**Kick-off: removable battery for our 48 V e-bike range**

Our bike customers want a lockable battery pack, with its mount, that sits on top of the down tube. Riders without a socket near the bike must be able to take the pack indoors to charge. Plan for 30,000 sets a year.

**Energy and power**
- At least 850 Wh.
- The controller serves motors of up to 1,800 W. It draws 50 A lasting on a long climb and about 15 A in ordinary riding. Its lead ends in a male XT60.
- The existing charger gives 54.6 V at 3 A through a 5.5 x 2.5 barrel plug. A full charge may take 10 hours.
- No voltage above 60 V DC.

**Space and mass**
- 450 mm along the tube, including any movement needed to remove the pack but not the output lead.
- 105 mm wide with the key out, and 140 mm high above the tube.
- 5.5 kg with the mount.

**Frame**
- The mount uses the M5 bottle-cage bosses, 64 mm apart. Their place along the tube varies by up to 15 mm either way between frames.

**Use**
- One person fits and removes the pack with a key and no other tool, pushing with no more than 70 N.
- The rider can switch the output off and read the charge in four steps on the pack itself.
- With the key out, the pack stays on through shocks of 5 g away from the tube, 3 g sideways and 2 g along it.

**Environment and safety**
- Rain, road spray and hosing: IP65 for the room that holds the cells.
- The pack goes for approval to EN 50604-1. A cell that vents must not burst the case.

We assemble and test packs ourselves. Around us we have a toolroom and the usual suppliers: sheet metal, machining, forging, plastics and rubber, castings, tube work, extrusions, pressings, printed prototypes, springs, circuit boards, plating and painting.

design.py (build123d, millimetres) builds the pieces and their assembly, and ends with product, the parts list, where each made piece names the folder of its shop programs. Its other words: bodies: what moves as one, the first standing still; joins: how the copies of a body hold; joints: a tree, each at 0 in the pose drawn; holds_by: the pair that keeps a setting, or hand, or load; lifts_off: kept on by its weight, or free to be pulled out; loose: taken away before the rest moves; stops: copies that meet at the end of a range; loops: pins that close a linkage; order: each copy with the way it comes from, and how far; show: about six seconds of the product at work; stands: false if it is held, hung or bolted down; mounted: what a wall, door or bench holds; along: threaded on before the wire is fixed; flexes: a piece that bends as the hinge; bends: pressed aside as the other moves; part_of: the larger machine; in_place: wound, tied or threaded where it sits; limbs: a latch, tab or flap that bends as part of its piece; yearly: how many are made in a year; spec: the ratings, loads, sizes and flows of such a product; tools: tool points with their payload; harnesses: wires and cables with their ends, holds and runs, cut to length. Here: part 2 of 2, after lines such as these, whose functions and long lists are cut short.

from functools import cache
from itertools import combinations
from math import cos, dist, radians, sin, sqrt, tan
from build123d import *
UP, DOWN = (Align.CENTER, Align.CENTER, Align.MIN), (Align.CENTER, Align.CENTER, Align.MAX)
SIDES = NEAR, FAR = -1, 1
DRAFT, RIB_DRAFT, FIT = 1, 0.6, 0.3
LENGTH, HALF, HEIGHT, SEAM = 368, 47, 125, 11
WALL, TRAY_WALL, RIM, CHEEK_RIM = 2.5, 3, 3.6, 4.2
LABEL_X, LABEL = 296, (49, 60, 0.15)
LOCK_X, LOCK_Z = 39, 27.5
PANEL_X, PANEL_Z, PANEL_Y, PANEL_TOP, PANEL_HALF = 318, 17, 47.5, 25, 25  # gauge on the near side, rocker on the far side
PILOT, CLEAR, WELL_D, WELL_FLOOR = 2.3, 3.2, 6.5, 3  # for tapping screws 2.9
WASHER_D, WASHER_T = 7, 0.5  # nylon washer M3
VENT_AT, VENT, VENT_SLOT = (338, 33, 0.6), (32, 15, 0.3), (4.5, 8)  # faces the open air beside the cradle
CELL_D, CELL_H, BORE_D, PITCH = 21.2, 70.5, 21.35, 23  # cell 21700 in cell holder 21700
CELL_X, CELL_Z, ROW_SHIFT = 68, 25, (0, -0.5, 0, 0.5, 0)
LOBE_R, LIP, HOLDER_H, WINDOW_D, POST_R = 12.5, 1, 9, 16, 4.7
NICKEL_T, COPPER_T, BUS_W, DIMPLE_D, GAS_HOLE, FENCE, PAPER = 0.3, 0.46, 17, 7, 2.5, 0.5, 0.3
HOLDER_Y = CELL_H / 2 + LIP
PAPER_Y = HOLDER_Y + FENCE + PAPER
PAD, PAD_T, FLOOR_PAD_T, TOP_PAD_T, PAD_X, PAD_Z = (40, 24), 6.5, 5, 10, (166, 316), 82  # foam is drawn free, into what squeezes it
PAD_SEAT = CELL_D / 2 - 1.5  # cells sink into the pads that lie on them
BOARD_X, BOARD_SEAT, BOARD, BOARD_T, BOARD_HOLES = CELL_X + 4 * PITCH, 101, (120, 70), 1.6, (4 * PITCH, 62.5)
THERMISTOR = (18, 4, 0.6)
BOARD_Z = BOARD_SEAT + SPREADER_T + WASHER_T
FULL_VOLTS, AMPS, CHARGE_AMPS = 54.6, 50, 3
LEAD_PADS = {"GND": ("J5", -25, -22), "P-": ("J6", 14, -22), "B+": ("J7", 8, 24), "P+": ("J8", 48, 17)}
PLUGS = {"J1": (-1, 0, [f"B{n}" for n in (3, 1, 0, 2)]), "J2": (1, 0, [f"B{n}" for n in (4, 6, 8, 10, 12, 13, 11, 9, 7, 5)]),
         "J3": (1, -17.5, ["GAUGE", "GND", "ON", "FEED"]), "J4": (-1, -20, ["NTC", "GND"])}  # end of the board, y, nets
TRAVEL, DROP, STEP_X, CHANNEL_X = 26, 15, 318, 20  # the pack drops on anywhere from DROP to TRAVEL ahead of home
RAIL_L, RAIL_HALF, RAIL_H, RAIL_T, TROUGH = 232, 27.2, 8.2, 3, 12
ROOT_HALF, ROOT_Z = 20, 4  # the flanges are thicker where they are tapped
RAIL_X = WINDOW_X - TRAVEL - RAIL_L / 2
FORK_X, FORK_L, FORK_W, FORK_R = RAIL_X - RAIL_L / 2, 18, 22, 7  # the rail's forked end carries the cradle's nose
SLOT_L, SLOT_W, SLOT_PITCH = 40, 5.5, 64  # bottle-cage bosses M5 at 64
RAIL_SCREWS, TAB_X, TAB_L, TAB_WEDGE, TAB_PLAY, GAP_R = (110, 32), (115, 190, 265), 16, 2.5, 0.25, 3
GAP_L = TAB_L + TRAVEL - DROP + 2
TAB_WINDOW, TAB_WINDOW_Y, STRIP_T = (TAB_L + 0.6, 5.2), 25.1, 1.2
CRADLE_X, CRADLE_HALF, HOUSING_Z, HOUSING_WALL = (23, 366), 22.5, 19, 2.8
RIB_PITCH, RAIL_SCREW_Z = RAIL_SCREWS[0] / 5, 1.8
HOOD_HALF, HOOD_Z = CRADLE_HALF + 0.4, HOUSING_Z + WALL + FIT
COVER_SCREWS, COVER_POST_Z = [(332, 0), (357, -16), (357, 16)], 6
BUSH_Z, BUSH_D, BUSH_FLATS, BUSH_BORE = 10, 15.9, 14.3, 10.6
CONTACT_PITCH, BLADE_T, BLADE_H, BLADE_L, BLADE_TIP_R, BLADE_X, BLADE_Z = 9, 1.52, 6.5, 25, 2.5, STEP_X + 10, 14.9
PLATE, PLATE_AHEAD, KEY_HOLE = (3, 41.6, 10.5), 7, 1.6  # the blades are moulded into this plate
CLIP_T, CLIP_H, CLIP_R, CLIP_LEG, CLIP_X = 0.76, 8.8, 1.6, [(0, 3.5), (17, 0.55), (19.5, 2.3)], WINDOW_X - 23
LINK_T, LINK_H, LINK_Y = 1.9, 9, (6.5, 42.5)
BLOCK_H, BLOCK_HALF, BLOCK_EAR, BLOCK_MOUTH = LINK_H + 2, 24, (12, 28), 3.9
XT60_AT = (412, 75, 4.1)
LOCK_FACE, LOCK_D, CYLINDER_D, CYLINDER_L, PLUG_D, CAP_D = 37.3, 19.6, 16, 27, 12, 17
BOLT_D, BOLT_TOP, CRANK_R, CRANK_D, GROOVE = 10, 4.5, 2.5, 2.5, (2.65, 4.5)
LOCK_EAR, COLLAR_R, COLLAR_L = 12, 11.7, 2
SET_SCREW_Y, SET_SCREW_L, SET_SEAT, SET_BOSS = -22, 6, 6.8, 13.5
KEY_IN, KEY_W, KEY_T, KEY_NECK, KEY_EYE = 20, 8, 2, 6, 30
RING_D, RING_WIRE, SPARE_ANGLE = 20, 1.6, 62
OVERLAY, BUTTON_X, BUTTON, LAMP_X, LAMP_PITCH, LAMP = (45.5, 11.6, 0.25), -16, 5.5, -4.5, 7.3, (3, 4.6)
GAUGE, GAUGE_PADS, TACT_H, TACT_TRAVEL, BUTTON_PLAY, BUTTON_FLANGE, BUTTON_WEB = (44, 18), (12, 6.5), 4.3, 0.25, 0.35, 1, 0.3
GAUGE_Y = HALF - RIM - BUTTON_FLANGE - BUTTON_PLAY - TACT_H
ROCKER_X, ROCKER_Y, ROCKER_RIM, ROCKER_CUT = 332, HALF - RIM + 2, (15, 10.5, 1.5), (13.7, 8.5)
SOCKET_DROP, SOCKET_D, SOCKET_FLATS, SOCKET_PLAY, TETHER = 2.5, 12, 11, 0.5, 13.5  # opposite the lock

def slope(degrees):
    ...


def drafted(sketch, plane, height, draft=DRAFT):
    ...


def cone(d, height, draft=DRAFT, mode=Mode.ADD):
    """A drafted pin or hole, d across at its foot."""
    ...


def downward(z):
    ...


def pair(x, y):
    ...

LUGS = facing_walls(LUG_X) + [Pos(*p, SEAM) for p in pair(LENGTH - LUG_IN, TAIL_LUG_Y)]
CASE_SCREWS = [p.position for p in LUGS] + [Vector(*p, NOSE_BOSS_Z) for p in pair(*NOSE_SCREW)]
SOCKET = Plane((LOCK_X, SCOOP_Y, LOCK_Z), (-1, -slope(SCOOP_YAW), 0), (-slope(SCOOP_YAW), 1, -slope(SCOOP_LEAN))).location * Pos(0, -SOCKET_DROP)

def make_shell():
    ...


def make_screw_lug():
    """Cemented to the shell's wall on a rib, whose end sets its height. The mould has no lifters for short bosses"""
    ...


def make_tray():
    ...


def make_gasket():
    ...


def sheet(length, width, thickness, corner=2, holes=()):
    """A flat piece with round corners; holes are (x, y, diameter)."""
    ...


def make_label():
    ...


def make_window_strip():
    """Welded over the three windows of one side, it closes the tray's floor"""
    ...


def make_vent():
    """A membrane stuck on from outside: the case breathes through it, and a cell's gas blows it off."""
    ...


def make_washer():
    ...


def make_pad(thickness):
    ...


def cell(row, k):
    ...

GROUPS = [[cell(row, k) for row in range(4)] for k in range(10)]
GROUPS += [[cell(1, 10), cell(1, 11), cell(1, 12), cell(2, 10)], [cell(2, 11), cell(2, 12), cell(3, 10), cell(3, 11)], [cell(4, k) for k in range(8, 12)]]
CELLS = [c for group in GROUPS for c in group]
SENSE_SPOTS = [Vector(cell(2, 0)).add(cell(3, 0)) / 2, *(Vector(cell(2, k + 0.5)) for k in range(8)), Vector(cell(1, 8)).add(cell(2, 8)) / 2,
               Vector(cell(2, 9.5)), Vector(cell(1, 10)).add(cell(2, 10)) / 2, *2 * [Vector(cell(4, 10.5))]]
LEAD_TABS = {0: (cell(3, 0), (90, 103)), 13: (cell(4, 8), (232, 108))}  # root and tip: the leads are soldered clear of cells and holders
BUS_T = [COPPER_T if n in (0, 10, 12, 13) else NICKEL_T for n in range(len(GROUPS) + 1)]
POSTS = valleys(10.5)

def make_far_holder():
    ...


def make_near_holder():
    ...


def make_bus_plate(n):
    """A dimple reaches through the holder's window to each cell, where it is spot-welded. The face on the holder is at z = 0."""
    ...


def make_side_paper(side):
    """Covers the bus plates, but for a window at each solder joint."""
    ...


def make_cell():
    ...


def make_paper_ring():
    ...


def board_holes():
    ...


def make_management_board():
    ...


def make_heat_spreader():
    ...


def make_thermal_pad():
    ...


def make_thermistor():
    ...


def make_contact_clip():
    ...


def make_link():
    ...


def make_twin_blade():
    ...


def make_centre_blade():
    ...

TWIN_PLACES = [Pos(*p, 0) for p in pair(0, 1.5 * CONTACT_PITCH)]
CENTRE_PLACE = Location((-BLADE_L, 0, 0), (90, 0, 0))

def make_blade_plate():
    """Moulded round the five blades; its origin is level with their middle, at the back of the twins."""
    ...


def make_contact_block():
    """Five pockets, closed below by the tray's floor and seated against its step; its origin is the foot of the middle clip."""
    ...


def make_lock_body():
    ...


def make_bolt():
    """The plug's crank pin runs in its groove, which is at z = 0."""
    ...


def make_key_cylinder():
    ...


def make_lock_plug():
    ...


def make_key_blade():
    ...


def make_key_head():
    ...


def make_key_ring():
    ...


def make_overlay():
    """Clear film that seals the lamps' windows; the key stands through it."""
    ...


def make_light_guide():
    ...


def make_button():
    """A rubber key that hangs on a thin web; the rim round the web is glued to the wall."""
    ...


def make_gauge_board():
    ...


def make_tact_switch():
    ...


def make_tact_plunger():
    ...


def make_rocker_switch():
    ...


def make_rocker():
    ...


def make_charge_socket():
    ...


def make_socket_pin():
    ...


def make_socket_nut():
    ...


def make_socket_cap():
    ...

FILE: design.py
def rail_section():
    half = [(TROUGH / 2 + RAIL_T, 0), (TROUGH / 2 + RAIL_T, ROOT_Z), (ROOT_HALF, ROOT_Z), (ROOT_HALF, RAIL_H - RAIL_T),
            (RAIL_HALF, RAIL_H - RAIL_T), (RAIL_HALF, RAIL_H), (TROUGH / 2, RAIL_H), (TROUGH / 2, RAIL_T)]
    with BuildSketch() as section:
        Polygon(*half, *((-y, z) for y, z in half[::-1]), align=None)
        fillet(section.vertices(), 0.5)
    return section.sketch


GAPS = [x - (DROP + TRAVEL) / 2 - RAIL_X for x in TAB_X]


def make_rail():
    with BuildPart() as rail:
        with BuildSketch(Plane.YZ):
            add(rail_section())
        extrude(amount=RAIL_L / 2, both=True)
        with BuildSketch():
            with GridLocations(SLOT_PITCH, 0, 3, 1):
                SlotOverall(SLOT_L, SLOT_W)
            with Locations([p for x in GAPS for p in pair(x, CRADLE_HALF + 5)]):
                RectangleRounded(GAP_L, 10, GAP_R)  # the tray's tabs drop through here
            with Locations((-RAIL_L / 2, 0)):
                RectangleRounded(2 * FORK_L, FORK_W, FORK_R)
            with GridLocations(*RAIL_SCREWS, 3, 2):
                Circle(3 / 2)  # M3
        extrude(amount=RAIL_H, mode=Mode.SUBTRACT)
    return rail.part


def housing_room():
    with BuildSketch() as room, Locations(((STEP_X + CRADLE_X[1]) / 2, 0)):
        RectangleRounded(CRADLE_X[1] - STEP_X - 2 * HOUSING_WALL, 2 * (CRADLE_HALF - HOUSING_WALL), 0.5)
        offset(amount=(HOUSING_Z - WALL) * slope(DRAFT))
    return drafted(room.sketch, downward(HOUSING_Z), HOUSING_Z - WALL)


def bush_hole():
    with BuildPart() as hole, Locations(Location((CRADLE_X[1], 0, BUSH_Z), (0, 90, 0))):
        Cylinder(BUSH_D / 2, 2 * HOUSING_WALL)
        Box(BUSH_FLATS, BUSH_D, 2 * HOUSING_WALL, mode=Mode.INTERSECT)
    return hole.part


def cradle_outline():
    with BuildSketch() as outline:
        with Locations((sum(CRADLE_X) / 2, 0)):
            Rectangle(CRADLE_X[1] - CRADLE_X[0], 2 * CRADLE_HALF)
        fillet(outline.vertices().group_by(Axis.X)[0], 6)
    return outline.sketch


def nose_root(inset):
    """The nose runs on at its full height into the rail's fork."""
    with BuildSketch() as root, Locations((FORK_X, 0)):
        RectangleRounded(2 * (FORK_L - inset), FORK_W - 2 * inset, FORK_R - inset)
    return root.sketch


def cradle_pockets():
    with BuildPart() as pockets:
        with BuildSketch():  # they leave a grid of ribs round the bolt's socket
            offset(cradle_outline(), -2)
            Rectangle(2 * FORK_X - 4.4, 2 * HALF, mode=Mode.INTERSECT)
            add(nose_root(FIT + 2))
            with Locations((LOCK_X, 0)):
                Circle(BOLT_D / 2 + 2.5, mode=Mode.SUBTRACT)
                Rectangle(LENGTH, 1.4, mode=Mode.SUBTRACT)
            with Locations((LOCK_X, 0), (LOCK_X + 17, 0)):
                Rectangle(1.4, 2 * HALF, mode=Mode.SUBTRACT)
        extrude(amount=RAIL_H - WALL, taper=DRAFT)
        with BuildSketch():
            with Locations((RAIL_X + RIB_PITCH / 2, 0)), GridLocations(RIB_PITCH, RAIL_SCREWS[1], 12, 2):
                RectangleRounded(RIB_PITCH - 1.6, 9, 1)
            Rectangle(2 * FORK_X + 2, 2 * HALF, mode=Mode.SUBTRACT)
            with Locations((STEP_X - TRAVEL / 2, 0)):
                RectangleRounded(TRAVEL - 1, 19, 1)
        extrude(amount=RAIL_SCREW_Z)
        with Locations(COVER_SCREWS):
            cone(WELL_D, COVER_POST_Z - WELL_FLOOR)
    return pockets.part


def make_cradle():
    deck = RAIL_H - RAIL_T - FIT
    with BuildPart() as cradle:
        extrude(cradle_outline(), RAIL_H, taper=DRAFT)
        with Locations((FORK_X - 0.2, 0, deck)):
            Box(LENGTH, 2 * HALF, RAIL_H, align=(Align.MIN, Align.CENTER, Align.MIN), mode=Mode.SUBTRACT)
        with Locations((RAIL_X, 0, ROOT_Z)):  # seat of the rail
            Box(RAIL_L + 0.4, 2 * (ROOT_HALF + FIT), RAIL_H, align=UP, mode=Mode.SUBTRACT)
        with BuildSketch(downward(deck)), Locations((RAIL_X, 0)):  # the rail's trough reaches through to the frame
            Rectangle(RAIL_L + 0.4, TROUGH + 2 * RAIL_T + 1.2)
            with GridLocations(*RAIL_SCREWS, 3, 2):
                Circle(3.5 / 2)
        extrude(amount=deck, taper=DRAFT, mode=Mode.SUBTRACT)
        extrude(nose_root(FIT), RAIL_H, taper=DRAFT)
        with BuildSketch(), Locations(((STEP_X + CRADLE_X[1]) / 2, 0)):  # contact housing
            Rectangle(CRADLE_X[1] - STEP_X, 2 * CRADLE_HALF)
        extrude(amount=HOUSING_Z, taper=DRAFT)
        add([housing_room(), bush_hole()], mode=Mode.SUBTRACT)
        with BuildSketch(Plane.XY.offset(WALL)), Locations(pair(BLADE_X - PLATE_AHEAD + 2, CONTACT_PITCH / 2)):
            Rectangle(7, 2)  # back the blade plate
        extrude(amount=HOUSING_Z - WALL, taper=RIB_DRAFT)
        with BuildSketch(Plane.XY.offset(HOUSING_Z - PLATE[2])), Locations((BLADE_X - PLATE_AHEAD, 0)):
            Rectangle(*PLATE[:2])  # the cover shuts the plate in this slot
        extrude(amount=PLATE[2], taper=-RIB_DRAFT, mode=Mode.SUBTRACT)
        with BuildSketch(downward(HOUSING_Z)), Locations((STEP_X, 0)):
            Rectangle(2 * WALL, PLATE[1] - 2.4)
        extrude(amount=PLATE[2] - 2, taper=RIB_DRAFT, mode=Mode.SUBTRACT)
        with Locations((CRADLE_X[1] - HOUSING_WALL - 2, 0, WALL)):  # drain
            Hole(1.5, WALL)
        with Locations(COVER_SCREWS):
            cone(WELL_D + 3.5, COVER_POST_Z)
            Cylinder(CLEAR / 2, 2 * COVER_POST_Z, mode=Mode.SUBTRACT)
        add(cradle_pockets(), mode=Mode.SUBTRACT)
        with Locations((LOCK_X, 0, WALL)):  # socket for the bolt
            cone(BOLT_D + 0.6, RAIL_H, -DRAFT, Mode.SUBTRACT)
    return cradle.part


def make_cradle_cover():
    with BuildPart() as cover:
        with Locations(((STEP_X + CRADLE_X[1]) / 2, 0, HOUSING_Z)):
            add(sheet(CRADLE_X[1] - STEP_X - 1, 2 * CRADLE_HALF - 0.8, WALL, 1))
        with Locations([(*p, COVER_POST_Z) for p in COVER_SCREWS]):
            cone(6, HOUSING_Z - COVER_POST_Z, -RIB_DRAFT)
            cone(PILOT + 0.1, HOUSING_Z - COVER_POST_Z, 0.5, Mode.SUBTRACT)
    return cover.part


def make_strain_relief():
    r, bore, grip = BUSH_D / 2, BUSH_BORE / 2, HOUSING_WALL
    with BuildPart() as bush:
        with BuildSketch(Plane.XZ):
            Polygon((bore, -12), (r - 0.9, -12), (r + 0.5, -grip), (r - 0.1, -grip), (r - 0.1, 0), (r + 1.5, 0), (r + 1.5, 8), (bore, 8), align=None)
        revolve(axis=Axis.Z)
        with GridLocations(BUSH_FLATS + 3.8, 0, 2, 1):
            Box(4, BUSH_D, 12, align=DOWN, mode=Mode.SUBTRACT)
        Box(BUSH_FLATS + 2.4, 2 * BUSH_D, 24, mode=Mode.INTERSECT)
    return bush.part


def make_output_plug():
    """XT60 female; the lead enters at z = 0."""
    with BuildPart() as plug:
        for width, thick, length in ((15.5, 8.2, 8), (13.4, 6.2, 15.7)):
            with BuildSketch() as section:
                Rectangle(width, thick)
                chamfer(section.vertices().group_by(Axis.X)[0], thick / 3.5)
            extrude(amount=length)
        with Locations((0, 0, 15.7)), GridLocations(7.2, 0, 2, 1):
            Hole(2.1, 7.5)
        with Locations((1, 0, 4)), GridLocations(0, 8.2, 1, 2):
            Box(10, 1, 5, mode=Mode.SUBTRACT)  # ribbed finger grips
        with Locations([(1, 0, 2.5 + k) for k in range(4)]):
            Box(9, 7.7, 0.5)
        Box(1.2, 3.5, 16.7, align=UP)  # barrier between the poles
    return plug.part


def make_screw(d, length, head_d, head_h):
    with BuildPart() as screw:
        Cylinder(head_d / 2, head_h, align=UP)
        fillet(screw.edges().sort_by(Axis.Z)[-1], head_h / 2)
        Cylinder(d / 2, length, align=DOWN)
        with Locations(Pos(0, 0, head_h), Location((0, 0, head_h), 90)):
            Box(d, 0.6, head_h, mode=Mode.SUBTRACT)
    return screw.part


def make_rail_screw():
    with BuildPart() as screw:
        Cylinder(2.85, 1.65, align=UP)
        fillet(screw.edges().sort_by(Axis.Z)[-1], 1.4)
        Cylinder(1.5, 6, align=DOWN)
        with BuildSketch(Plane.XY.offset(0.6)):
            RegularPolygon(1, 6, major_radius=False)
        extrude(amount=2, mode=Mode.SUBTRACT)
    return screw.part


def make_set_screw():
    with BuildPart() as screw:
        Cylinder(1.5, SET_SCREW_L, align=DOWN)
        with BuildSketch():
            RegularPolygon(0.75, 6, major_radius=False)
        extrude(amount=-2, mode=Mode.SUBTRACT)
    return screw.part


def upright(x, y, z):
    """Stands a flat piece up, its face toward the lock's side."""
    return Location((x, y, z), (90, 0, 0))


FLIP = Rot(180, 0, 0)
KEYHOLE = upright(LOCK_X, -LOCK_FACE, LOCK_Z)
RING = KEYHOLE * Pos(0, -(RING_D - RING_WIRE) / 2 - 2.9, KEY_EYE)
SPARE = RING * Rot(0, 0, -SPARE_ANGLE) * Pos(0, -(RING_D - RING_WIRE) / 2 - 2.9, KEY_EYE) * FLIP
ROCKER = Location((ROCKER_X, ROCKER_Y, PANEL_Z), (-90, 0, 0))
SENSOR = Vector(cell(3, 4)[0] - CELL_D / 2, -20, cell(2, 4)[1] + (CELL_D + THERMISTOR[0]) / 2)
TAIL_PAD = Pos(cell(3, 10.75)[0], 0, (cell(3, 11)[1] + cell(4, 11)[1]) / 2) * Rot(0, 60, 0)  # on the block's sloping end
BLADES = Pos(BLADE_X, 0, BLADE_Z)
CELL_PLACES = [Location((x, 0, z), (90 if n % 2 else -90, 0, 0)) for n, group in enumerate(GROUPS) for x, z in group]

if __name__ == "__main__":
    lug, can, ring, pad, floor_pad = make_screw_lug(), make_cell(), make_paper_ring(), make_pad(PAD_T), make_pad(FLOOR_PAD_T)
    far_bus, near_bus, clip, link, twin = make_bus_plate(1), make_bus_plate(2), make_contact_clip(), make_link(), make_twin_blade()
    blade, head, rail_screw = make_key_blade(), make_key_head(), make_rail_screw()
    screw, short_screw, washer, strip = make_screw(2.9, 13, 5.5, 2.4), make_screw(2.9, 9.5, 5.5, 2.4), make_washer(), make_window_strip()
    near, far = (upright(0, s * HOLDER_Y, 0) for s in SIDES)
    assembly = Compound(children=[
        Location() * make_cradle(),  # Cradle-1
        Pos(RAIL_X, 0) * make_rail(),  # Rail-1
        *[Pos(RAIL_X, 0, RAIL_SCREW_Z) * p * FLIP * rail_screw for p in GridLocations(*RAIL_SCREWS, 3, 2)],  # Rail screw
        *[BLADES * p * twin for p in TWIN_PLACES],  # Twin blade
        BLADES * CENTRE_PLACE * make_centre_blade(),  # Centre blade-1
        BLADES * make_blade_plate(),  # Blade plate-1
        Location() * make_cradle_cover(),  # Cradle cover-1
        *[Pos(*p, COVER_POST_Z - WELL_FLOOR) * FLIP * screw for p in COVER_SCREWS],  # Cover screw
        Location((CRADLE_X[1], 0, BUSH_Z), (0, 90, 0)) * make_strain_relief(),  # Strain relief-1
        Location(XT60_AT, (-90, 0, 0)) * make_output_plug(),  # Output plug-1
        Location() * make_tray(),  # Tray-1
        Location() * make_shell(),  # Shell-1
        Location() * make_gasket(),  # Gasket-1
        *[p * lug for p in LUGS],  # Screw lug
        *[Pos(p) * FLIP * Pos(0, 0, WELL_FLOOR) * washer for p in CASE_SCREWS],  # Sealing washer
        *[Pos(p) * FLIP * Pos(0, 0, WELL_FLOOR + WASHER_T) * screw for p in CASE_SCREWS],  # Case screw
        Pos(VENT_AT) * make_vent(),  # Vent-1
        Pos(LABEL_X, 0, HEIGHT) * make_label(),  # Label-1
        *[Pos(*p, SEAM) * strip for p in pair(TAB_X[1], TAB_WINDOW_Y)],  # Window strip
        *[Pos(cell(0, k)[0], 0, SEAM) * floor_pad for k in (2.5, 7.5)],  # Floor pad
        *[Location((x, s * PAPER_Y, PAD_Z), (-90 * s, 0, 0)) * pad for x in PAD_X for s in SIDES],  # Pad
        *[TAIL_PAD * Pos(0, 0, PAD_SEAT + z) * pad for z in (0, PAD_T)],  # Pad
        Pos(cell(4, 9.5)[0], 0, cell(4, 0)[1] + PAD_SEAT) * make_pad(TOP_PAD_T),  # Top pad-1
        far * make_far_holder(),  # Far holder-1
        near * make_near_holder(),  # Near holder-1
        *[upright(p.X, -WALL, p.Y) * screw for p in POSTS],  # Holder screw
        *[p * Pos(0, 0, -CELL_H / 2) * can for p in CELL_PLACES],  # Cell
        *[p * Pos(0, 0, CELL_H / 2) * ring for p in CELL_PLACES],  # Paper ring
        near * make_bus_plate(0),  # Minus bus plate-1
        *[far * Pos(2 * k * PITCH, 0) * far_bus for k in range(5)],  # Far bus plate
        *[near * Pos(2 * k * PITCH, 0) * near_bus for k in range(4)],  # Near bus plate
        near * make_bus_plate(10),  # Low bus plate-1
        far * make_bus_plate(11),  # Tail bus plate-1
        near * make_bus_plate(12),  # High bus plate-1
        far * make_bus_plate(13),  # Plus bus plate-1
        upright(0, PAPER / 2 - PAPER_Y, 0) * make_side_paper(NEAR),  # Near paper-1
        upright(0, PAPER_Y - PAPER / 2, 0) * make_side_paper(FAR),  # Far paper-1
        Pos(BOARD_X, 0, BOARD_SEAT) * make_heat_spreader(),  # Heat spreader-1
        Pos(BOARD_X, 0, BOARD_Z - WASHER_T) * make_thermal_pad(),  # Thermal pad-1
        *[Pos(BOARD_X + x, y, BOARD_Z - WASHER_T) * washer for x, y, _ in board_holes()],  # Spacer
        Pos(BOARD_X, 0, BOARD_Z) * make_management_board(),  # Management board-1
        *[Pos(BOARD_X + x, y, BOARD_Z + BOARD_T) * screw for x, y, _ in board_holes()],  # Board screw
        Location(SENSOR, (0, -90, 0)) * make_thermistor(),  # Thermistor-1
        Pos(CLIP_X, 0, SEAM) * make_contact_block(),  # Contact block-1
        *[Pos(CLIP_X + CLIP_T / 2, k * CONTACT_PITCH, SEAM + LINK_H / 2) * clip for k in range(-2, 3)],  # Contact clip
        *[Plane.YZ.offset(CLIP_X - LINK_T) * Pos(s * sum(LINK_Y) / 2, SEAM + LINK_H / 2) * link for s in SIDES],  # Link
        *[Pos(CLIP_X + x, y, SEAM + BLOCK_H) * short_screw for x, y in pair(*BLOCK_EAR)],  # Block screw
        Pos(LOCK_X, 0, LOCK_Z) * make_lock_body(),  # Lock body-1
        *[Pos(LOCK_X + s * LOCK_EAR, 0, LOCK_Z) * screw for s in SIDES],  # Lock screw
        Pos(LOCK_X, SET_SCREW_Y, LOCK_Z + SET_SEAT + SET_SCREW_L) * make_set_screw(),  # Set screw-1
        Pos(LOCK_X, 0, LOCK_Z + CRANK_R) * make_bolt(),  # Bolt-1
        KEYHOLE * make_key_cylinder(),  # Key cylinder-1
        KEYHOLE * make_lock_plug(),  # Lock plug-1
        *[p * blade for p in (KEYHOLE, SPARE)],  # Key blade
        *[p * head for p in (KEYHOLE, SPARE)],  # Key head
        RING * make_key_ring(),  # Key ring-1
        upright(PANEL_X, FIT - PANEL_Y, PANEL_Z) * make_overlay(),  # Overlay-1
        upright(PANEL_X, RIM - HALF, PANEL_Z) * make_light_guide(),  # Light guide-1
        upright(PANEL_X + BUTTON_X, RIM - HALF, PANEL_Z) * make_button(),  # Button-1
        upright(PANEL_X, BOARD_T - GAUGE_Y, PANEL_Z) * make_gauge_board(),  # Gauge board-1
        upright(PANEL_X + BUTTON_X, -GAUGE_Y, PANEL_Z) * Rot(0, 0, 90) * make_tact_switch(),  # Tact switch-1
        upright(PANEL_X + BUTTON_X, -GAUGE_Y, PANEL_Z) * make_tact_plunger(),  # Tact plunger-1
        ROCKER * make_rocker_switch(),  # Rocker switch-1
        ROCKER * Location((0, 0, 0.75), (0, -11, 0)) * make_rocker(),  # Rocker-1
        SOCKET * make_charge_socket(),  # Charge socket-1
        SOCKET * make_socket_pin(),  # Socket pin-1
        SOCKET * Pos(0, 0, -WALL) * make_socket_nut(),  # Socket nut-1
        SOCKET * make_socket_cap(),  # Socket cap-1
    ])


def copies(name, count):
    return [f"{name}-{k + 1}" for k in range(count)]


def put(names, way, travel=40):
    return {"put": [names] if isinstance(names, str) else names, "from": list(way), "travel": travel}


BLACK, CASE, NYLON = "#2e3136 plastic", "PC-ABS V0", "PA6-GF30 V0"
BUS_PLATES = ["Minus bus plate-1", *(f"{'Far' if n % 2 else 'Near'} bus plate-{(n + 1) // 2}" for n in range(1, 10)),
              "Low bus plate-1", "Tail bus plate-1", "High bus plate-1", "Plus bus plate-1"]
MADE = {
    "Shell": (CASE, BLACK), "Tray": (CASE, BLACK), "Screw lug": (CASE, BLACK), "Gasket": ("silicone", "black rubber"),
    "Label": ("polyester film", "#17191c plastic"), "Window strip": (CASE, BLACK),
    **{name: ("foam", "dark grey rubber") for name in ("Pad", "Floor pad", "Top pad")},
    "Far holder": (CASE, "black plastic"), "Near holder": (CASE, "black plastic"),
    **{name: ("vulcanised fibre", "#3f6b58 plastic") for name in ("Paper ring", "Near paper", "Far paper")},
    **{f"{name} bus plate": ("nickel alloy 200", "nickel") for name in ("Near", "Far", "Tail")},
    **{f"{name} bus plate": ("copper ETP", "copper") for name in ("Minus", "Low", "High", "Plus")},  # these carry the current lengthwise
    "Heat spreader": ("aluminium 5052-H32", "aluminium"), "Thermal pad": ("silicone", "grey rubber"),
    "Management board": ("FR4", "green plastic"), "Gauge board": ("FR4", "green plastic"),
    "Contact block": (NYLON, "black plastic"), "Contact clip": ("phosphor bronze", "silver"), "Link": ("copper ETP", "tin"),
    "Lock body": ("zinc", "black paint"), "Bolt": ("stainless steel 303", "stainless steel"),
    "Overlay": ("polyester film", "clear"), "Light guide": ("PC", "clear"), "Button": ("rubber CR", "#4a4d52 rubber"),
    "Socket cap": ("silicone", "black rubber"), "Cradle": (NYLON, BLACK), "Cradle cover": (NYLON, BLACK), "Blade plate": (NYLON, BLACK),
    "Rail": ("aluminium 6063-T6", "aluminium"), "Twin blade": ("brass C260", "silver"), "Centre blade": ("brass C260", "silver"),
}
LOCK_SET = "wafer key cylinder 16 x 27 with crank pin, half turn, key free only with the pin down, 2 keys"
TACT, SWITCH = "tactile switch 6 x 6 x 4.3, surface mount, 1.6 N", "sealed rocker switch 15 x 10.5, cut-out 13.5 x 8.5, 1-pole, 3 A"
JACK = "DC barrel socket, panel 5.5 x 2.5, M12, 60 V 5 A"
UNITS = {
    "Cell": ("lithium cell 21700 3.6 V 5 Ah, 15 A", "nickel-plated steel can", "blue plastic", 68.2),
    "Thermistor": ("NTC thermistor 10k, film 18 x 4 with leads", "polyimide", "#b9772a plastic", 0.1),
    "Key cylinder": (LOCK_SET, "zinc die-cast", "zinc", 15), "Lock plug": (LOCK_SET, "zinc die-cast", "stainless steel", 20),
    "Key blade": (LOCK_SET, "brass, nickel-plated", "nickel", 4), "Key head": (LOCK_SET, "pa6", BLACK, 2.5),
    "Key ring": ("round-wire key ring 20 x 1.6", "spring steel, nickel plated", "nickel", 0.9),
    "Tact switch": (TACT, "pa6", "black plastic", 0.25), "Tact plunger": (TACT, "pom", "grey plastic", 0.03),
    "Rocker switch": (SWITCH, "pa66", "black plastic", 1.4), "Rocker": (SWITCH, "pa66", "black plastic", 0.5),
    "Charge socket": (JACK, "pa6, glass-filled", "black plastic", 2), "Socket pin": (JACK, "brass, nickel-plated", "nickel", 0.5),
    "Socket nut": (JACK, "brass, nickel-plated", "nickel", 2),
    "Strain relief": ("snap-in cord grip for a 10.6 lead, hole 15.9", "pa6", "black plastic", 3),
    "Vent": ("self-adhesive vent 32 x 15, membrane on a polyester frame, IP67", "polyester", "black plastic", 0.2),
    "Output plug": ("XT60 female plug, 60 A", "pa6", "#e8b530 plastic", 3.5),
}
PIECES = {name: {"folder": name.lower().replace(" ", "_"), "material": m, "finish": f} for name, (m, f) in MADE.items()}
PIECES |= {name: dict(zip(("bought", "material", "finish", "grams"), unit)) for name, unit in UNITS.items()}
PIECES |= {f"{name} screw": {"bought": "TAPPING 2.9x13"} for name in ("Case", "Cover", "Holder", "Board", "Lock")}
PIECES |= {"Block screw": {"bought": "TAPPING 2.9x9.5"}, "Rail screw": {"bought": "ISO7380 M3x6"}, "Set screw": {"bought": "ISO4026 M3x6"}}
PIECES |= {name: {"bought": "NYLON M3"} for name in ("Sealing washer", "Spacer")}
PIECES["Contact clip"]["flexible"] = True
PIECES["Charge socket"]["threads"] = [{"male": True, "d": SOCKET_D, "pitch": 1, "from": [0, 0, -14], "to": [0, 0, 0]}]
PIECES["Socket nut"]["threads"] = [{"male": False, "d": SOCKET_D, "pitch": 1, "from": [0, 0, -4.3], "to": [0, 0, 0]}]

ABOVE, BELOW, FRONT, BACK, AFT, FORE = (0, 0, 1), (0, 0, -1), (0, -1, 0), (0, 1, 0), (1, 0, 0), (-1, 0, 0)
OUTWARD = Plane(SOCKET).z_dir
RINGS = [[f"Paper ring-{k + 1}" for k in range(len(CELLS)) if k // 4 % 2 == turned] for turned in (0, 1)]
BOARD_STEPS = [{"put": ["Management board-1"]}, put("Thermal pad-1", BELOW), put(copies("Spacer", 4), BELOW), put("Heat spreader-1", BELOW)]
BLOCK_STEPS = [
    {"put": ["Far holder-1"]}, put(RINGS[0], FRONT), put(copies("Cell", len(CELLS)), FRONT), put(RINGS[1], FRONT),
    put("Near holder-1", FRONT), put(copies("Holder screw", 4), FRONT, 50),
    put(BUS_PLATES[::2], FRONT), put(BUS_PLATES[1::2], BACK), put("Near paper-1", FRONT), put("Far paper-1", BACK),
    put("Thermistor-1", ABOVE), {"group": "board", "steps": BOARD_STEPS}, put("@board", ABOVE), put(copies("Board screw", 4), ABOVE),
    put(["Pad-1", "Pad-3"], FRONT), put(["Pad-2", "Pad-4"], BACK), put("Pad-5", AFT), put("Pad-6", AFT), put("Top pad-1", ABOVE),
]
CONTACT_STEPS = [{"put": copies("Link", 2)}, put(copies("Contact clip", 5), AFT), put("Contact block-1", ABOVE)]
GAUGE_STEPS = [{"put": ["Gauge board-1"]}, put(["Tact switch-1", "Tact plunger-1"], FRONT)]
SHELL_STEPS = [{"put": ["Shell-1"]}, put(copies("Screw lug", 6), BELOW)]
PACK_STEPS = [
    {"put": ["Tray-1"]}, put(copies("Window strip", 2), ABOVE), put(copies("Floor pad", 2), ABOVE),
    put(["Charge socket-1", "Socket pin-1"], OUTWARD), {"put": ["Socket nut-1"], "path": [OUTWARD * -20, (0, 0, 40)]}, put("Socket cap-1", OUTWARD),
    {"put": ["Lock body-1"], "path": [(0, COLLAR_L + 1, 0), (0, 0, 50)]}, put(copies("Lock screw", 2), ABOVE),
    put("Bolt-1", BELOW), put(["Key cylinder-1", "Lock plug-1"], FRONT), put("Set screw-1", ABOVE),
    put(["Rocker switch-1", "Rocker-1"], BACK), {"put": ["Light guide-1", "Button-1"], "path": [(0, 6, 0), (0, 0, 40)]},
    {"group": "gauge", "steps": GAUGE_STEPS}, put("@gauge", ABOVE), put("Overlay-1", FRONT),
    {"group": "contacts", "steps": CONTACT_STEPS}, put("@contacts", ABOVE), put(copies("Block screw", 2), ABOVE),
    {"group": "block", "steps": BLOCK_STEPS}, put("@block", ABOVE), put("Gasket-1", ABOVE, 130),
    {"group": "shell", "steps": SHELL_STEPS}, put("@shell", ABOVE, 130),
    put(copies("Sealing washer", 8), BELOW), put(copies("Case screw", 8), BELOW, 50), put("Vent-1", BELOW), put("Label-1", ABOVE),
]
BLADE_SET = [*copies("Twin blade", 2), "Centre blade-1"]
SEALED = ["Light guide-1", "Contact block-1", "Lock body-1", "Charge socket-1", "Rocker switch-1"]
KEYS = [*copies("Key blade", 2), *copies("Key head", 2), "Key ring-1"]
MOVING = {"plug": ["Lock plug-1"], "keys": KEYS, "bolt": ["Bolt-1"], "button": ["Button-1", "Tact plunger-1"], "rocker": ["Rocker-1"]}


def fitted(steps):
    return [name for step in steps for name in step.get("put") or fitted(step["steps"]) if name[0] != "@"]


# Wiring. A run names its start, its free length, the points that the fitter leads it through, and its end.
# The shell's screw lugs sweep down both sides of the block at LUG_X, so every wire passes those places on top.
BOARD_TOP, LEAD_R, SENSE_Y = BOARD_Z + BOARD_T, 2.7, PAPER_Y + 1.3
TOP_ROW, HOOD_TOP, LEAD_Y = cell(4, 0)[1] + CELL_D / 2, HOOD_Z + WALL + 1.3, PAPER_Y + LEAD_R + 0.1


def on_board(ref, **more):
    return {"board": "Management board-1", "ref": ref, **more}


def board_pads(ref, **more):
    """Leads are soldered in on the bench, before the board gets its spreader."""
    return on_board(ref, after="Management board-1", **more)


def soldered(on, at, out, **more):
    return {"on": on, "by": "solder", "at": at, "out": out, **more}


def stuck(on, at, along=AFT, by="tape"):
    return {"by": by, "on": on, "at": at, "along": along}


def harness(name, after, ends, holds, runs, wires):
    return {"name": name, "after": after, "ends": ends, "holds": holds, "runs": runs, "wires": wires}


def power_wire(net, start, end, gauge=10, amps=AMPS):
    return [net, start, end, f"AWG{gauge} silicone {'red' if '+' in net else 'black'}", amps]


def block_lead(name, net, n, side, out, first, hold, second, tab_out):
    """From the board to the tab of end plate n."""
    x, z = LEAD_TABS[n][1]
    ends = {"board": board_pads(LEAD_PADS[net][0], out=out), "tab": soldered(BUS_PLATES[n], (x, side * (HOLDER_Y + COPPER_T + LEAD_R), z), tab_out)}
    return harness(name, "Board screw-4", ends, {"dab": hold}, [["board", first, "dab", second, "tab"]], [power_wire(net, "board.1", "tab.1")])


def contact_leads(name, net, side, out, way):
    """From the board over the top row and down the tail to a sleeved bullet plug; its mate's short tail is soldered to the link on the bench."""
    y, top, plug = side * LEAD_Y, TOP_ROW + LEAD_R, {"by": "bullet", "at": (321, side * (LEAD_Y + 0.7), 38), "body": "pack"}
    link, paper = ("Link-1", "Near paper-1") if side == NEAR else ("Link-2", "Far paper-1")
    ends = {"board": board_pads(LEAD_PADS[net][0], out=out), "plug": plug | {"out": AFT, "mates": f"{name} tail.plug", "after": "@block"}}
    holds = {"front": stuck("Cell-49", (cell(4, 8)[0], side * 17.6, top)), "rear": stuck("Cell-51", (cell(4, 10)[0], side * 17.6, top)),
             "side": stuck(paper, (350, y, 57), ABOVE)}
    run = ["board", *way, "front", 2 * PITCH, "rear", 106, (321, side * 19, top), (335, side * 26, 111), (347, side * 37, 92), (351, y, 80), "side", 28, "plug"]
    tail = {"link": soldered(link, (CLIP_X - LINK_T / 2, y, SEAM + LINK_H), ABOVE, after=link), "plug": plug | {"out": FORE, "mates": f"{name}.plug"}}
    return [harness(name, "Board screw-4", ends, holds, [run], [power_wire(net, "board.1", "plug.1")]),
            harness(f"{name} tail", "@block", tail, {}, [["link", 26.5, "plug"]], [power_wire(net, "link.1", "plug.1")])]


def sense(name, ref, climbs):
    """Each climb (taps, x, z, length, way) leads from the plug over a holder to a tape at x, z, and fans out to that side's bus plates."""
    ends, holds, runs = {"plug": on_board(ref)}, {}, []

    def run(a, b):
        return [a, round(1.06 * dist(holds[a]["at"], (holds | ends)[b]["at"]) + 2), b]

    for taps, climb_x, climb_z, length, way in climbs:
        for side, paper in zip(SIDES, ("Near paper-1", "Far paper-1")):
            climb = f"climb{taps[side == FAR]}"
            holds[climb] = stuck(paper, (climb_x, side * SENSE_Y, climb_z), ABOVE)
            runs.append(["plug", length, *((x, side * y, z) for x, y, z in way), climb])
            for n in taps[side == FAR::2]:
                (x, z, _), tape = SENSE_SPOTS[n], climb
                toward = Vector(climb_x - x, 0, climb_z - 8 - z).normalized()
                ends[f"B{n}"] = soldered(BUS_PLATES[n], (x, side * (HOLDER_Y + BUS_T[n]), z), toward + (0, side / 2, 0))
                if x < climb_x - 2 * PITCH:
                    tape = f"tape{n}"
                    holds[tape] = stuck(paper, (x + PITCH, side * SENSE_Y, z + 2))
                    runs.append(run(climb, tape))
                runs.append(run(tape, f"B{n}"))
    wires = [[net, f"plug.{k}", f"{net}.1", "AWG26 white", 0.05] for k, net in enumerate(PLUGS[ref][2], 1)]
    return harness(name, "Board screw-4", ends, holds, runs, wires)

HARNESSES = [
    block_lead("Block minus", "GND", 0, NEAR, (-1, -0.6, 0.6), 24, stuck("Board screw-1", (114, -34, 109.6), (-1, -0.4, -0.1), "glue"), 25, (1, 0, 0.3)),
    block_lead("Block plus", "B+", 13, FAR, (1, 0.4, 0.6), 30, stuck("Management board-1", (196, 35, BOARD_TOP + LEAD_R + 0.3), (1, 0.3, 0), "glue"), 36, FORE),
    *contact_leads("Contact minus", "P-", NEAR, (1, -0.1, 0.6), [83, (195, -25, 114), (222, -23, 117)]),
    *contact_leads("Contact plus", "P+", FAR, (1, 0, 1), [47, (226, 18, 116)]),
    sense("Front sense", "J1", [(range(4), 106, 85, 65, [(91, 5, 103), (97, 13, 99), (105, 24, 99), (106, 35, 99)])]),
    sense("Rear sense", "J2", [(range(4, 10), 218, 85, 65, [(231, 9, 105), (226, 18, 101.5), (219, 26, 99.5), (218, 35, 99.3)]),
                               (range(10, 14), cell(4, 9.5)[0], 105, 110, [(233, 5, 108), (238, 20, 109), (252, 24.5, 116.5), (275, 24.5, 116.5), (286, 31, 115.5)])]),
    harness("Thermistor", "Board screw-4",
            {"plug": on_board("J4"), "head": {"on": "Thermistor-1", "by": "lead", "at": SENSOR + (-0.3, 0, THERMISTOR[0] / 2), "out": (-1, 0, 1), "row": BACK}},
            {"tape": stuck("Cell-12", (cell(3, 2)[0], -16, cell(3, 2)[1] + CELL_D / 2 + 0.9)) | {"after": "Thermistor-1"}},
            [["head", 38, "tape", 50, (100, -19, 96.5), (91, -20, 101), "plug"]],
            [["NTC", "plug.1", "head.1", "AWG28 black", 0.01], ["GND", "plug.2", "head.2", "AWG28 black", 0.01]]),
    harness("Panel", "@block",
            {"plug": on_board("J3"), "gauge": {"board": "Gauge board-1", "ref": "J1", "out": BACK, "after": "Tact switch-1"},
             "rocker": soldered("Rocker switch-1", (ROCKER * Pos(2.5, -1.4, -15)).position, ABOVE, row=AFT, pitch=5, after="Rocker switch-1")},
            {"top": stuck("Cell-50", (cell(4, 9)[0], -13.5, TOP_ROW + 1.3)), "hood": stuck("Tray-1", (344, -18, HOOD_TOP)),
             "tail": stuck("Cell-46", (cell(2, 12)[0] + CELL_D / 2 + 1.3, -16, cell(2, 12)[1]), ABOVE)},
            [["plug", 60, (240, -14, 113), (254, -14, TOP_ROW + 2), "top"], ["top", 115, (322, -14, TOP_ROW + 1.3), (335, -15, 107), (346, -15, 88), "tail"],
             ["tail", 50, (357, -17, 36), "hood"], ["hood", 27, "gauge"], ["hood", 65, (333, -6, HOOD_TOP + 1), (334, 24, HOOD_TOP + 2), "rocker"]],
            [["GAUGE", "plug.1", "gauge.1", "AWG26 red", 0.02], ["GND", "plug.2", "gauge.2", "AWG26 black", 0.02],
             ["ON", "plug.3", "rocker.1", "AWG26 blue", 0.01], ["FEED", "plug.4", "rocker.2", "AWG26 yellow", 0.01]]),
    harness("Charge", "@block",
            {"board": board_pads("J9"), "socket": soldered("Charge socket-1", (SOCKET * Pos(-2, 0, -18.5)).position, -OUTWARD, row=AFT, pitch=4)},
            {"nose": stuck("Cell-4", (CELL_X + 2.7, 16, 93.5), (1, 0, 1)), "front": stuck("Management board-1", (BOARD_X - 56, 16, BOARD_TOP + 2.5), by="glue"),
             "middle": stuck("Management board-1", (BOARD_X + 12, 1, BOARD_TOP + 2.5), (1, -0.3, 0), "glue")},
            [["socket", 85, (43, 13, 33), (44, 13, 46), (46, 14, 63), "nose"], ["nose", 39, (88, 16, 105), "front"],
             ["front", 72, (140, 12, 109), "middle"], ["middle", 39, (191, -9, 112), "board"]],
            [power_wire("C+", "socket.1", "board.1", 20, CHARGE_AMPS), power_wire("C-", "socket.2", "board.2", 20, CHARGE_AMPS)]),
    harness("Output", "Output plug-1",
            {"minus": soldered("Twin blade-1", (BLADE_X, -1.5 * CONTACT_PITCH, BLADE_Z), (1, 0.4, 0)),
             "plus": soldered("Twin blade-2", (BLADE_X, 1.5 * CONTACT_PITCH, BLADE_Z), (1, -0.4, 0)),
             # 60 A is the XT60's short-time rating; without end it bears about 30 A
             "plug": {"on": "Output plug-1", "drawn": "Output plug-1", "by": "XT60", "at": XT60_AT, "out": FRONT, "row": AFT, "amps": 60, "mm2": 5.5}},
            {"fork": {"at": (CRADLE_X[1] - 12, 0, BUSH_Z), "along": AFT}, "grip": {"by": "Strain relief-1", "at": (CRADLE_X[1] + 4, 0, BUSH_Z), "along": AFT}},
            [["minus", 30, "fork"], ["plus", 30, "fork"], ["fork", 16, "grip"], {"via": ["grip", 100, "plug"], "cover": "shrink"}],
            [power_wire("P-", "minus.1", "plug.1"), power_wire("P+", "plus.1", "plug.2")]),
]

product = {
    "name": "E-bike downtube battery, 48 V 20 Ah, with cradle",
    "yearly": 30000,
    "pieces": PIECES,
    "bodies": {"cradle": ["Cradle-1"], "pack": [name for name in fitted(PACK_STEPS) if name not in sum(MOVING.values(), [])], **MOVING},
    "joins": [
        *([name, "Shell-1", "glue"] for name in copies("Screw lug", 6)),  # solvent cement over the whole back
        *([name, "Tray-1", "weld"] for name in copies("Window strip", 2)),  # ultrasonic
        *(["Blade plate-1", name, "overmould"] for name in BLADE_SET),
        *([BUS_PLATES[k // 4 + end], f"Cell-{k + 1}", "weld"] for k in range(len(CELLS)) for end in (0, 1)),  # spot welds in the dimples; copper by laser
        *([f"Paper ring-{k + 1}", f"Cell-{k + 1}", "glue"] for k in range(len(CELLS))),  # self-adhesive, like the papers, pads and films
        *([f"{side} paper-1", f"{side} holder-1", "glue"] for side in ("Near", "Far")),
        *([f"Pad-{k + 1}", on, "glue"] for k, on in enumerate(2 * ["Near paper-1", "Far paper-1"] + ["Cell-48", "Pad-5"])),
        ["Pad-5", "Cell-52", "glue"], ["Top pad-1", "Cell-50", "glue"], *([name, "Tray-1", "glue"] for name in copies("Floor pad", 2)),
        ["Label-1", "Shell-1", "glue"], ["Overlay-1", "Tray-1", "glue"], ["Vent-1", "Tray-1", "glue"],
        ["Button-1", "Tray-1", "glue"],  # by its rim only
        ["Thermistor-1", "Cell-20", "glue"], ["Gauge board-1", "Tray-1", "glue"],  # dabs of silicone
        *([name, "Tray-1", "glue"] for name in SEALED),  # beads of silicone sealant
        *([name, on, "glue"] for name in copies("Link", 2) for on in ("Contact block-1", "Tray-1")),  # the bead runs all round where a link leaves the block
        *([name, "Rail-1", "glue"] for name in copies("Rail screw", 6)), ["Set screw-1", "Lock body-1", "glue"],  # thread lock
        *([f"Contact clip-{k}", f"Link-{1 + k // 3}", "solder"] for k in (1, 2, 4, 5)), ["Tact switch-1", "Gauge board-1", "solder"],
        ["Rocker switch-1", "Tray-1", "snap"], ["Socket cap-1", "Tray-1", "snap"], ["Strain relief-1", "Cradle-1", "snap"],
        ["Key ring-1", "Key head-1", "linked"], ["Key ring-1", "Key head-2", "linked"],
    ],
    "joints": [
        # The tabs hold the pack down, and it lifts off only at the end of the slide; the clips hold it until the bolt is thrown
        {"name": "undock", "type": "slide", "on": "cradle", "moves": "pack", "at": [RAIL_X, 0, RAIL_H], "axis": FORE, "range": [0, TRAVEL],
         "lifts_off": True, "holds_by": ["Contact clip-1", "Twin blade-1"]},
        {"name": "lock", "type": "hinge", "on": "pack", "moves": "plug", "at": KEYHOLE.position, "axis": BACK, "range": [0, 180],
         "holds_by": ["Lock plug-1", "Key cylinder-1"]},
        {"name": "bolt", "type": "slide", "on": "pack", "moves": "bolt", "at": [LOCK_X, 0, LOCK_Z], "axis": BELOW, "range": [0, 2 * CRANK_R]},
        {"name": "key", "type": "slide", "on": "plug", "moves": "keys", "at": KEYHOLE.position, "axis": FRONT, "range": [0, KEY_IN + 10], "loose": True},
        {"name": "gauge", "type": "slide", "on": "pack", "moves": "button", "at": [PANEL_X + BUTTON_X, -PANEL_Y, PANEL_Z], "axis": BACK,
         "range": [0, TACT_TRAVEL], "flexes": "Button-1"},  # the stroke after the key's free play; the web bends and the rim stays
        {"name": "power", "type": "hinge", "on": "pack", "moves": "rocker", "at": (ROCKER * Pos(0, 0, 0.75)).position, "axis": BELOW, "range": [0, 22]},
    ],
    "loops": [{"between": ["bolt", "plug"], "type": "slot", "at": [LOCK_X, -4, LOCK_Z + CRANK_R], "axis": BACK, "along": AFT}],
    "stops": [{"joint": "undock", "at": 0, "between": ["Tray-1", "Cradle-1"]}, {"joint": "undock", "at": TRAVEL, "between": ["Tray-1", "Rail-1"]}],
    "bends": [[f"Contact clip-{k + 1}", blade] for k, blade in enumerate(("Twin blade-1", "Twin blade-1", "Centre blade-1", "Twin blade-2", "Twin blade-2"))],
    "limbs": [{"name": "cap", "of": "Socket cap-1", "box": [[-9, -9.5, -3], [9, 12, 4]], "at": (SOCKET * Pos(0, -9.5, 2.75)).position,
               "axis": Plane(SOCKET).x_dir, "range": [0, 150]}],
    "order": [
        {"put": ["Cradle-1"]}, put("Rail-1", ABOVE), put(copies("Rail screw", 6), BELOW),
        {"group": "blades", "steps": [{"put": BLADE_SET}, put("Blade plate-1", FORE)]}, put("@blades", ABOVE), put("Strain relief-1", AFT), put("Output plug-1", ABOVE),
        put("Cradle cover-1", ABOVE), put(copies("Cover screw", 3), BELOW),
        {"group": "pack", "steps": [  # drawn with the bolt up; the key goes in with it thrown, and draws it up before the pack is docked
            *PACK_STEPS, {"group": "keys", "steps": [{"put": KEYS[:4]}, {"put": ["Key ring-1"], "in_place": "threaded"}]}, put("@keys", FRONT)]},
        {"put": ["@pack"], "path": [(-TRAVEL, 0, 0), (0, 0, 40)]},
    ],
    "show": [
        {"move": {"undock": TRAVEL}, "seconds": 0.8}, {"move": {"undock": 0}, "seconds": 0.8}, {"move": {"lock": 180}, "seconds": 1.4},
        {"move": {"key": KEY_IN + 10}, "seconds": 0.8}, {"move": {"power": 22}, "seconds": 0.4},
        {"move": {"gauge": TACT_TRAVEL}, "seconds": 0.3}, {"light": True, "seconds": 1.5},
    ],
    "harnesses": HARNESSES,
    "spec": {
        # The IP number is that of the cells' room: keyway, contact pockets and cradle get wet and drain
        "volts": 48, "amps": AMPS, "watts": 1800, "ka": 0.85, "watts_lost": 160, "cooling": "natural air", "ip": 65, "grams": 4800,
        "mates": [["Cell-1", "cell 21700"], *([f"{name} holder-1", "cell holder 21700", (CELL_X, s * (HOLDER_Y - LIP), CELL_Z), (0, -s, 0)]
                                              for name, s in (("Near", NEAR), ("Far", FAR))), ["Rail-1", "holes 64"]],
        "swap": {"pull": FORE, "grip": "Shell-1", "release": "lock", "live": False, "tools": False},
        "work": [{"drive": "lock", "by": "finger", "out": "bolt", "travel": 2 * CRANK_R, "newtons": 10}],
        "loads": [{"on": "Shell-1", "newtons": 250, "way": ABOVE}, {"on": "Shell-1", "newtons": 150, "way": BACK}],  # about 5 g and 3 g on the pack
    },
    "stands": False, "mounted": ["Rail-1"], "part_of": "electric bicycle",  # the frame's own M5 screws hold the rail
}
